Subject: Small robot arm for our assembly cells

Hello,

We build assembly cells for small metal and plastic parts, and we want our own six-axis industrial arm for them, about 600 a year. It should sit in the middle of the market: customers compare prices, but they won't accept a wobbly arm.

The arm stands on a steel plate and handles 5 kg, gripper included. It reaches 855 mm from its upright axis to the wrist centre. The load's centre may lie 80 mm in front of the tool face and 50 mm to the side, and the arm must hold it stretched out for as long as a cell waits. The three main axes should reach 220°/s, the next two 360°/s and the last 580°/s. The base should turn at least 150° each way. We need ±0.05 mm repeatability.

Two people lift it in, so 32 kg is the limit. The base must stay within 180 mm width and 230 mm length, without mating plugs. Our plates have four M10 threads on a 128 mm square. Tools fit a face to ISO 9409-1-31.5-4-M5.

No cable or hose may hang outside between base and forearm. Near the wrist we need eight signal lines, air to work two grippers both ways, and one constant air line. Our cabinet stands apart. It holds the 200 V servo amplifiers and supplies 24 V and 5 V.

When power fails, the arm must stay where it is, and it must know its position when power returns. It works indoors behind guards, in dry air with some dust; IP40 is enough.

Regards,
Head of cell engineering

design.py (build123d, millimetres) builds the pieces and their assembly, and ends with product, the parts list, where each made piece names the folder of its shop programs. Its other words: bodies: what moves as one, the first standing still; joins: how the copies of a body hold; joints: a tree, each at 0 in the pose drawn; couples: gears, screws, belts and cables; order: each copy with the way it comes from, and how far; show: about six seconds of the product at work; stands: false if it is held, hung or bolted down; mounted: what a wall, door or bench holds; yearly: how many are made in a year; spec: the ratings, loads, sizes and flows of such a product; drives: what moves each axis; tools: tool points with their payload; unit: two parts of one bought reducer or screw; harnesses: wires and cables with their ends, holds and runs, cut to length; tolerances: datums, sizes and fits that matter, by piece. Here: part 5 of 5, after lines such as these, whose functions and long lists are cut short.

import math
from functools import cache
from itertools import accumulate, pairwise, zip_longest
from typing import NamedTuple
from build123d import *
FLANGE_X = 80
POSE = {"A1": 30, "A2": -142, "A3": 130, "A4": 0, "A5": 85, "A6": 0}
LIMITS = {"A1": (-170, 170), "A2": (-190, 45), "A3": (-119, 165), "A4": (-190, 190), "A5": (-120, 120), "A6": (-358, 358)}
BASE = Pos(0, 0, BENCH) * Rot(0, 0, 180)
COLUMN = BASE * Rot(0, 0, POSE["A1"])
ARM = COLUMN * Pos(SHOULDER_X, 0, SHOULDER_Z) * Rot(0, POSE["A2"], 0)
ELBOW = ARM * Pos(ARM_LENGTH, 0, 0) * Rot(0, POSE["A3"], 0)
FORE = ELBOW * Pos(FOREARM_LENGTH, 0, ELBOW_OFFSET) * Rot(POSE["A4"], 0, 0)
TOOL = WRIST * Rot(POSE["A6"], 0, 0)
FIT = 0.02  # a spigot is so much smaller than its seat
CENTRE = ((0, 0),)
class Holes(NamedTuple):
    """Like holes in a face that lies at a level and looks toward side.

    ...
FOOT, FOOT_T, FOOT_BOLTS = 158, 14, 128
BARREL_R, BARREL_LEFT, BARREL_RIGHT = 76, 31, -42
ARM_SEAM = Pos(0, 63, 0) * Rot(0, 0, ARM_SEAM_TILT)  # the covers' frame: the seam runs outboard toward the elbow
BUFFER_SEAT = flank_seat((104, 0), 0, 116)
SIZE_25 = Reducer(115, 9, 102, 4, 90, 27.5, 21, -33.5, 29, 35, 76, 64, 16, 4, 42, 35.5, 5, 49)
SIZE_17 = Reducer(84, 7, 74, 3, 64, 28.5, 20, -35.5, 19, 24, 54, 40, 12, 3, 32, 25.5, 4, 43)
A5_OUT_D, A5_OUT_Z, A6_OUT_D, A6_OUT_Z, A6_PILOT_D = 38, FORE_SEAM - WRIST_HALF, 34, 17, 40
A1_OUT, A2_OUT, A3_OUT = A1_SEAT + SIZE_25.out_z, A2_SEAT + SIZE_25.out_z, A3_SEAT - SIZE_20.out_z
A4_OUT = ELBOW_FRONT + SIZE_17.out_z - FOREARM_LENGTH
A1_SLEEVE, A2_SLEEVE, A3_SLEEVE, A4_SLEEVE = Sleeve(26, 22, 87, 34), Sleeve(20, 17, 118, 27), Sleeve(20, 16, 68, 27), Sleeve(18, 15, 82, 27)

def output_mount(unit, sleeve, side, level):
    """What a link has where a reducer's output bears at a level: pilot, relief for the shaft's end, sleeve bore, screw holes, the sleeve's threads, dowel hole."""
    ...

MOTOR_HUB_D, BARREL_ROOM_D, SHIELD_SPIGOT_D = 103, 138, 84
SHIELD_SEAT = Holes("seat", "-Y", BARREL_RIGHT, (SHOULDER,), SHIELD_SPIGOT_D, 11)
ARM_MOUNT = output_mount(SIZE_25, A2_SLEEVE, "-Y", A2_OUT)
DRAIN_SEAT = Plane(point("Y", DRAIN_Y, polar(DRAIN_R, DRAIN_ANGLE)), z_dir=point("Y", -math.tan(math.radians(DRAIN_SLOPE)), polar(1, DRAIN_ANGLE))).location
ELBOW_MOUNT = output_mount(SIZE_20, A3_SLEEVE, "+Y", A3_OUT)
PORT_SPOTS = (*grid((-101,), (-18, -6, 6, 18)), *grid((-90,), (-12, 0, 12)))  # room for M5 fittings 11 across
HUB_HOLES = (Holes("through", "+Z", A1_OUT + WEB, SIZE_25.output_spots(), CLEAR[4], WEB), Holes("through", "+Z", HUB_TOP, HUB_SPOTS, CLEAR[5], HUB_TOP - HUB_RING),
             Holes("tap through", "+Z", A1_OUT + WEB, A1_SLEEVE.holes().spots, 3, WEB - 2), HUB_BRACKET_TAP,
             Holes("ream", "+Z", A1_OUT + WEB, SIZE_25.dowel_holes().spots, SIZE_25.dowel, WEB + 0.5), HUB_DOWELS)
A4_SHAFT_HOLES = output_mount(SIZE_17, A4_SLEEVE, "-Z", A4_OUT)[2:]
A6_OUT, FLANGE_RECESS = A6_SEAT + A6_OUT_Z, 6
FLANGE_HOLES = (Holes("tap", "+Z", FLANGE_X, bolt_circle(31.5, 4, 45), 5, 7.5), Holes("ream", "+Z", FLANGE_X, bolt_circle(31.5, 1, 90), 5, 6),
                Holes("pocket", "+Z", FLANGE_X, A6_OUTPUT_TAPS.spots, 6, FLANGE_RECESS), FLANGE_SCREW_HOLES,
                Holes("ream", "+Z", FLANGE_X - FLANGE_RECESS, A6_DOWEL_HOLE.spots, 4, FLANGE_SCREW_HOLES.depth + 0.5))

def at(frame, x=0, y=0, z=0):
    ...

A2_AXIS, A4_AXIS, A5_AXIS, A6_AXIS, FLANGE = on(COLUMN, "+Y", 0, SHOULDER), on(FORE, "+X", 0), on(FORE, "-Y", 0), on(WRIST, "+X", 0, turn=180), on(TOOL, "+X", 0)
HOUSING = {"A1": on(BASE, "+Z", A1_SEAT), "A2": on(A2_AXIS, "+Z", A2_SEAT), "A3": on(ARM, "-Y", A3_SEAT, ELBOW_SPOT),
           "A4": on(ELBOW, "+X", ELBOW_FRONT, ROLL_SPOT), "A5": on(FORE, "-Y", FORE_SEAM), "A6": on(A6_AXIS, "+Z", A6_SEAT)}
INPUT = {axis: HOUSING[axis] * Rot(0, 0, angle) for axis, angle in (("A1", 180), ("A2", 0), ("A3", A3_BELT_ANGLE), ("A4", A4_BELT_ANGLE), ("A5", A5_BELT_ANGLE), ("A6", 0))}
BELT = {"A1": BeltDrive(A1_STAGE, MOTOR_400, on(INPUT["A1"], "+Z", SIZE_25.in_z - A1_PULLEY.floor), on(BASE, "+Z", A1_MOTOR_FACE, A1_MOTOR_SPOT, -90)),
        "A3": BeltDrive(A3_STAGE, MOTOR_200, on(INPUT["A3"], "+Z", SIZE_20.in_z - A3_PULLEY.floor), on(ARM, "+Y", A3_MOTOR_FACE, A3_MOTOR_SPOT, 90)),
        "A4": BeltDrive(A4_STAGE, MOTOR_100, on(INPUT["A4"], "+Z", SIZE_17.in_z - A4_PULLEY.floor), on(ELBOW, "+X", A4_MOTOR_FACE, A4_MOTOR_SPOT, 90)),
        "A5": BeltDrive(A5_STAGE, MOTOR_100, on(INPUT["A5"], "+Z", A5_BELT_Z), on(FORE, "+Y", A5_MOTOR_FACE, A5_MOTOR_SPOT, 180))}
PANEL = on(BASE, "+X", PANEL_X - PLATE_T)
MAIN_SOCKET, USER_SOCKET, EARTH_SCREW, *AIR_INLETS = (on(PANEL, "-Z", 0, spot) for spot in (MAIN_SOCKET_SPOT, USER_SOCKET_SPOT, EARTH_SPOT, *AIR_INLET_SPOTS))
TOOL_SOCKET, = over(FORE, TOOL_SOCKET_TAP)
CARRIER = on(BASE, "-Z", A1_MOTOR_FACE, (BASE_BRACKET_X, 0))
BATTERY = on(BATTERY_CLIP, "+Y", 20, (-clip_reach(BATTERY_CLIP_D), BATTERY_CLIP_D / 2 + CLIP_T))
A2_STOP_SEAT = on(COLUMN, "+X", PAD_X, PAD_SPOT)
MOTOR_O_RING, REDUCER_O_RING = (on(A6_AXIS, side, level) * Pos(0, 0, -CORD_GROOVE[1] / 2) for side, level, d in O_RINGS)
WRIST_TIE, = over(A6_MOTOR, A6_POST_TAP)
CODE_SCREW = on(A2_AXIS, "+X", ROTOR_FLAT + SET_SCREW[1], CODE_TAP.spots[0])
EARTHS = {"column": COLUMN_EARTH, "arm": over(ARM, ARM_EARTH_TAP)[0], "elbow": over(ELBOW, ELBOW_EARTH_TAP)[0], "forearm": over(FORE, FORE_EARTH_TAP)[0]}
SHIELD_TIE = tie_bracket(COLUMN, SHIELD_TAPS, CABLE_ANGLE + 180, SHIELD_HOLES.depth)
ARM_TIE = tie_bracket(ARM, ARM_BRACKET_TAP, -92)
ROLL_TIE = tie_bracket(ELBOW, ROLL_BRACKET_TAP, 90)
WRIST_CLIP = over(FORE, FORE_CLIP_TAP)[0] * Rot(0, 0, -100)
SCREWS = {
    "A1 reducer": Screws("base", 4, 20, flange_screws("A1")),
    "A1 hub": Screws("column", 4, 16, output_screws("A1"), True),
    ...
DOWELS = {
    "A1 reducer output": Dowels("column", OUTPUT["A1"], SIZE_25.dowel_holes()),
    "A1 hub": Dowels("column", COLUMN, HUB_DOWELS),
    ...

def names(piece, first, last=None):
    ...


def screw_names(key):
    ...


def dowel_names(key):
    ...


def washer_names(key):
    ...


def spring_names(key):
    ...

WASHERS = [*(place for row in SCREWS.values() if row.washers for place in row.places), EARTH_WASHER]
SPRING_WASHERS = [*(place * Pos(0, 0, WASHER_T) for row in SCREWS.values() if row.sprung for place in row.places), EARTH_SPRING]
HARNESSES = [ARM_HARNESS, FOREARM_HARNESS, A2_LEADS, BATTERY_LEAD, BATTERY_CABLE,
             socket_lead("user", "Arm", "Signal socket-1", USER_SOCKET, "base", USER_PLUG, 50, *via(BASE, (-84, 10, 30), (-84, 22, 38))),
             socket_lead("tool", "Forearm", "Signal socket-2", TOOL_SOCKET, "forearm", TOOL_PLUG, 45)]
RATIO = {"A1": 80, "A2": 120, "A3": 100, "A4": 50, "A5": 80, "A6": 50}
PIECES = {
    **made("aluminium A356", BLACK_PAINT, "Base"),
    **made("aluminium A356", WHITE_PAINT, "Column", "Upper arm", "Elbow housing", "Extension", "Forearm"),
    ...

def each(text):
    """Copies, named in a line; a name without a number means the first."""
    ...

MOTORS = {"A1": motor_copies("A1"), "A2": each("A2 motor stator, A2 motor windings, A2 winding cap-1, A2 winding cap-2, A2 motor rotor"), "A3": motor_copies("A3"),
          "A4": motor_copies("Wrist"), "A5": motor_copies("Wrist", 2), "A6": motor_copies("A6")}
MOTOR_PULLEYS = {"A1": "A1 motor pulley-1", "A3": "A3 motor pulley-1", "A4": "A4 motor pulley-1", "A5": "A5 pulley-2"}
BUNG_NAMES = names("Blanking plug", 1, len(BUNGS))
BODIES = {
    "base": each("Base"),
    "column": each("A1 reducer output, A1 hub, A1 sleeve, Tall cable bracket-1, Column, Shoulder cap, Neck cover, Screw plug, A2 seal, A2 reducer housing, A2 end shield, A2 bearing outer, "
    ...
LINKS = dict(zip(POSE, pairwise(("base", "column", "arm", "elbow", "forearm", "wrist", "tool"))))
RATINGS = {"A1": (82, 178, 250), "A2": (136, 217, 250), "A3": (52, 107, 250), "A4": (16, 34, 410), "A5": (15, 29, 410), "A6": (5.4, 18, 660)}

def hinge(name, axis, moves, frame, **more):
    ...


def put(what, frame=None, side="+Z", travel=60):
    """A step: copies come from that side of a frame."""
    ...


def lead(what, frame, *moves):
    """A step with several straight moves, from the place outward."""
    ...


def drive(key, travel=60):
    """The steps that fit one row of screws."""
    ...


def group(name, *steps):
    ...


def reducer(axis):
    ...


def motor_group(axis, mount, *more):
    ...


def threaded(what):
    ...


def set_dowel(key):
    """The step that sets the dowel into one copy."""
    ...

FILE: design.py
ORDER = [
    put("Base"), put("Rating plate", BASE, "+Y"), put("A1 stop pin", BASE), put("Stop sleeve-1", BASE),
    put(reducer("A1"), BASE, travel=80), *drive("A1 reducer"),
    set_dowel("A1 reducer output"), put("A1 hub", BASE), *drive("A1 hub"), set_dowel("A1 hub"), put("A1 sleeve", BASE, travel=100), *drive("A1 sleeve"),
    put("Tall cable bracket-1", BASE), *drive("hub tie"), put("A1 seal", BASE),
    put("Column", BASE, travel=80), *drive("column", 240), put("A2 stop foot, A2 stop block", A2_STOP_SEAT), *drive("A2 stop"),
    put("A1 pulley", BASE, "-Z", 170), *drive("A1 pulley", 170),
    motor_group("A1", "A1 motor plate", put("A1 belt", BASE)), put("@A1 motor", BASE, "-Z", 170), *drive("A1 plate", 150),
    group("board", put("Base bracket"), put("Spacer M3-1, Spacer M3-2", CARRIER, "+X"), put("Battery board", CARRIER, "+X"), *drive("board")),
    put("@board", CARRIER, travel=140), *drive("base bracket", 140),

    put(MOTORS["A2"][:-1], A2_AXIS, travel=130),
    group("A2 rotor", put("A2 rotor shaft"), put("A2 motor rotor", A2_AXIS, "-Z"), put(reducer("A2"), A2_AXIS), *drive("A2 rotor", 70),
          put("A2 bearing inner, A2 bearing outer", A2_AXIS, "-Z")),
    put("@A2 rotor", A2_AXIS, travel=160), *drive("A2 reducer"), set_dowel("A2 reducer output"), put("A2 seal", A2_AXIS),
    put("A2 end shield", A2_AXIS, "-Z"), put("Lead grommet", A2_AXIS, "-Z"), put("Cable bracket-1", SHIELD_TIE), *drive("shield"),
    put("A2 brake, A2 brake disc", A2_AXIS, "-Z"), put("A2 encoder ring", A2_AXIS, "-Z"), put("Set screw-6", CODE_SCREW), put("A2 encoder", A2_AXIS, "-Z"), *drive("A2 brake"),

    group("upper arm", put("Upper arm"), put("A3 stop pin", ARM, "-Y"), put("Stop sleeve-2", ARM, "-Y"), put("Buffer", ARM * BUFFER_SEAT), put("Drain plug", ARM * DRAIN_SEAT),
          put(reducer("A3"), ARM, "-Y"), *drive("A3 reducer"), set_dowel("A3 reducer output"),
          put("A3 pulley", ARM, "+Y"), *drive("A3 pulley"), put("Cable bracket-2", ARM_TIE), *drive("arm tie")),
    put("@upper arm", ARM, "+Y", 130), *drive("arm"), put("A2 sleeve", ARM, "+Y", 160), *drive("A2 sleeve"),
    motor_group("A3", "A3 motor plate"), put("@A3 motor", ARM, "+Y", 130), threaded("A3 belt"), *drive("A3 plate"),

    group("elbow", put("Elbow housing"), put("A3 seal", ELBOW, "+Y")),
    put("@elbow", ELBOW, "-Y"), *drive("elbow", 70), put("A3 sleeve", ELBOW, "-Y", 130), *drive("A3 sleeve"),
    group("A4 reducer", put(reducer("A4")), put("A4 pulley", ELBOW, "-X"), *drive("A4 pulley"), set_dowel("A4 reducer output")),
    put("@A4 reducer", ELBOW, "+X", 70), put("Extension", ELBOW, "+X"), *drive("extension", 120),
    put("A4 shaft", A4_AXIS, travel=100), *drive("A4 shaft", 100), put("A4 sleeve", A4_AXIS, travel=170), *drive("A4 sleeve", 100),
    put("A4 bearing inner, A4 bearing outer", A4_AXIS), put("A4 seal ring", A4_AXIS), put("A4 seal", A4_AXIS), set_dowel("A4 shaft"),
    lead("Cable bracket-3", ELBOW, (4, 0, 0), (0, -60, 0)), *drive("elbow tie"), *(lead(union, ELBOW, (16, 0, -6), (0, -60, 0)) for union in names("Rotary union", 1, 2)),
    *drive("unions", 70), put("Cable bracket-5", ROLL_TIE, travel=70), *drive("roll tie", 70),
    motor_group("A4", "A4 motor bracket", put("A4 belt", ELBOW, "+X")), lead("@A4 motor", ELBOW, (-14, 0, 0), (0, -80, 0)), *drive("A4 bracket", 70),

    put("Forearm", A4_AXIS), lead("Cable bracket-4", FORE, (45, 0, 0), (0, -40, 0)), *drive("forearm", 230), put(BUNG_NAMES, A4_AXIS, travel=120),
    group("A5 reducer", put(reducer("A5")), set_dowel("A5 reducer output")),
    put("Wrist head", FORE, "+X", 100), put("@A5 reducer", FORE, "+Y"), *drive("A5 reducer"), *drive("wrist head", 90),
    group("trunnion", put("Trunnion"), put("A5 bearing inner, A5 bearing outer", FORE, "+Y")), put("@trunnion", A5_AXIS), *drive("trunnion"),
    group("A6 drive", put("A6 adapter"), put("Motor O ring", MOTOR_O_RING), put(MOTORS["A6"] + each("A6 motor seal"), A6_AXIS, "-Z"), *drive("A6 motor", 90),
          put("A6 reducer input", A6_AXIS), put("Large washer M3", A6_AXIS), *drive("A6 cam")),
    put("@A6 drive", A6_AXIS, travel=100), put("Reducer O ring", REDUCER_O_RING), put("A6 reducer housing, A6 reducer bearing, A6 reducer output", A6_AXIS), *drive("A6 reducer"),
    set_dowel("A6 reducer output"), put("Tool flange", FLANGE), *drive("flange"), put("Wrist cap", A6_AXIS, "-Z"), *drive("wrist cap"), put("Tie post", WRIST_TIE), *drive("tie post"),
    put("Valve manifold", FORE, "+Y", 90), *drive("valves"), put(names("Port plug", 1, len(PORT_SPOTS)), FORE, "-Z"), put("Signal socket-2", TOOL_SOCKET), put("Socket cap", TOOL_SOCKET),
    put("A5 pulley-1", FORE, "+Y"), put("Set screw-5", BELT["A5"].belt, "+X", 30),
    put("A5 motor spacer", FORE, "+Y"), motor_group("A5", "A5 motor plate"), put("@A5 motor", FORE, "+Y", 100), put("A5 belt", FORE, "+Y"), *drive("A5 plate"),

    group("panel", put("Connector panel"), put("Main socket", MAIN_SOCKET), *drive("main socket"), put("Signal socket-1, Air inlet-1, Air inlet-2", USER_SOCKET),
          put("Socket nut, Inlet nut-1, Inlet nut-2", PANEL), *drive("earth"), put(f"Washer M4-{len(WASHERS)}", PANEL), put(f"Spring washer M4-{len(SPRING_WASHERS)}", PANEL), put("Earth nut", PANEL),
          put("Battery clip", PANEL), put("Battery", BATTERY, "-Z", 70), *drive("battery")),
    put("Arm clip-1, Arm clip-2", ARM, "+Y"), *drive("arm clips"), put("Wrist clip", WRIST_CLIP), *drive("wrist clip"),
    *(step for body in EARTHS for step in drive(f"{body} earth", 70)), put("@panel", PANEL, "-Z"), *drive("panel"),

    put("Screw plug", COLUMN, "+Y"), put("Neck cover", COLUMN, "-Y"), *drive("neck cover"), put("Shoulder cap", COLUMN, "-Y"), *drive("shoulder cap", 80),
    group("arm cover", put("Arm cover"), put("Cover grommet", ARM * ARM_SEAM, "+Y", 20)),
    put("@arm cover", ARM * ARM_SEAM, "+Y"), *drive("arm cover"), put("Oval cover", ARM * ARM_SEAM, "+Y"), *drive("oval cover"),
    put("Elbow cover", ELBOW, "-Y"), *drive("elbow cover"),
    put("Left forearm cover", FORE, "+Y"), *drive("left cover"), put("Right forearm cover", FORE, "-Y"), *drive("right cover"),
    put("Bottom plate", BASE, "-Z"), put(names("Countersunk screw", 1, 4), BASE, "-Z"),
    *(lead(names(piece, 1, 4)[k::2], BASE, (0, 0, 45), (0, y, 0)) for piece in ("Anchor washer", "Anchor bolt") for k, y in enumerate((-80, 80))),
]


def clocked(pilot, holes):
    """A dowel's hole is reamed to 0.02 from the pilot that centres its piece."""
    return {"features": [{"at": place.position, "d": d, "size": "H7", "position": 0.02} for place, d in ((pilot.places(-1)[0], pilot.d), (holes.places(-holes.depth / 2)[0], holes.d))]}


TOLERANCES = {"A1 hub": clocked(output_mount(SIZE_25, A1_SLEEVE, "-Z", A1_OUT)[0], HUB_HOLES[4]), "Upper arm": clocked(ARM_MOUNT[0], ARM_MOUNT[-1]),
              "Elbow housing": clocked(ELBOW_MOUNT[0], ELBOW_MOUNT[-1]), "A4 shaft": clocked(output_mount(SIZE_17, A4_SLEEVE, "-Z", A4_OUT)[0], A4_SHAFT_HOLES[-1]),
              "Tool flange": clocked(Holes("seat", "-Z", A6_OUT - 1.5, CENTRE, A6_OUT_D, 1.5), FLANGE_HOLES[-1]),
              "Column": {"features": [{"at": SHIELD_SEAT.places(-2)[0].position, "d": SHIELD_SPIGOT_D, "size": "H7"}]},
              "A2 end shield": {"features": [{"at": (0, 0, BARREL_RIGHT + 1), "d": SHIELD_SPIGOT_D - FIT, "size": "h7"}]}}


def go(seconds, *angles):
    return {"move": {axis: angle - POSE[axis] for axis, angle in zip(POSE, angles)}, "seconds": seconds}


product = {
    "name": "Six-axis industrial arm, 5 kg, 855 mm",
    "yearly": 600,
    "pieces": PIECES,
    "bodies": {body: members + [name for key, row in SCREWS.items() if row.body == body for name in screw_names(key) + washer_names(key) + spring_names(key)]
               + [name for key, row in DOWELS.items() if row.body == body for name in dowel_names(key)] for body, members in BODIES.items()},
    # The bearings' inner rings are set in a retaining compound that a puller frees; their outer rings slide in their seats.
    "joins": [*([*each(pair), "glue"] for pair in (
                  "Rating plate, Base", "A2 stop block, A2 stop foot", "A2 motor stator, Column", "A2 motor rotor, A2 rotor shaft",
                  "A2 bearing inner, A2 rotor shaft", "A4 bearing inner, A4 shaft", "A4 seal ring, A4 shaft", "A5 bearing inner, Trunnion",
                  *(f"{dowel}, {key}" for key in DOWELS for dowel in dowel_names(key)))),
              *([*each(pair), "press"] for pair in (
                  "A1 stop pin, Base", "A3 stop pin, Upper arm", "Stop sleeve-1, A1 stop pin", "Stop sleeve-2, A3 stop pin", "Cover grommet, Arm cover", "Cover grommet, Oval cover",
                  "A1 seal, Base", "A2 seal, Column", "A3 seal, Elbow housing", "A4 seal, Extension", "Lead grommet, A2 end shield",
                  *(f"{bung}, Forearm" for bung in BUNG_NAMES))),
              [*each("Battery clip, Battery"), "clamp"]],
    "joints": [*(hinge(axis, axis, LINKS[axis][1], HOUSING[axis], range=[limit - POSE[axis] for limit in LIMITS[axis]]) for axis in POSE),
               *(hinge(f"{axis} input", axis, f"{axis} input", INPUT[axis]) for axis in POSE),
               *(hinge(f"{axis} motor", axis, f"{axis} motor", BELT[axis].face) for axis in BELT)],
    "couples": [*({"follows": f"{axis} input", "drive": axis, "ratio": -RATIO[axis], "between": reducer(axis)[:0:-1], "unit": True} for axis in POSE),
                *({"follows": f"{axis} motor", "drive": f"{axis} input", "between": [MOTOR_PULLEYS[axis], f"{axis} pulley-1"], "belt": f"{axis} belt-1"} for axis in BELT)],
    "drives": [{"joint": axis, "by": [MOTORS[axis][0], MOTORS[axis][-1]], "rated": rated, "peak": peak, "speed": speed, "brake": True} for axis, (rated, peak, speed) in RATINGS.items()],
    "tools": [{"on": "Tool flange-1", "at": at(TOOL, FLANGE_X), "payload_kg": 5}],
    "harnesses": HARNESSES,
    "tolerances": TOLERANCES,
    "order": ORDER,
    "show": [go(1.2, 70, -70, 95, 0, 65, 0), go(0.7, 70, -42, 92, 0, 40, 0), go(0.6, 70, -70, 95, 0, 65, 0),
             go(1.6, -105, -85, 100, 90, 70, 180), go(0.7, -105, -62, 72, 90, 80, 270), go(0.6, -105, -85, 100, 90, 70, 180), go(1.4, *POSE.values())],
    "stands": False,
    "mounted": ["Base-1", *names("Anchor bolt", 1, 4)],
    "spec": {"grams": 29000, "volts": 200, "ip": 40, "mates": [["Tool flange-1", "PCD 31.5"], ["Base-1", f"holes {FOOT_BOLTS}"]], "loads": [{"on": "Tool flange-1", "newtons": 49}]},
}
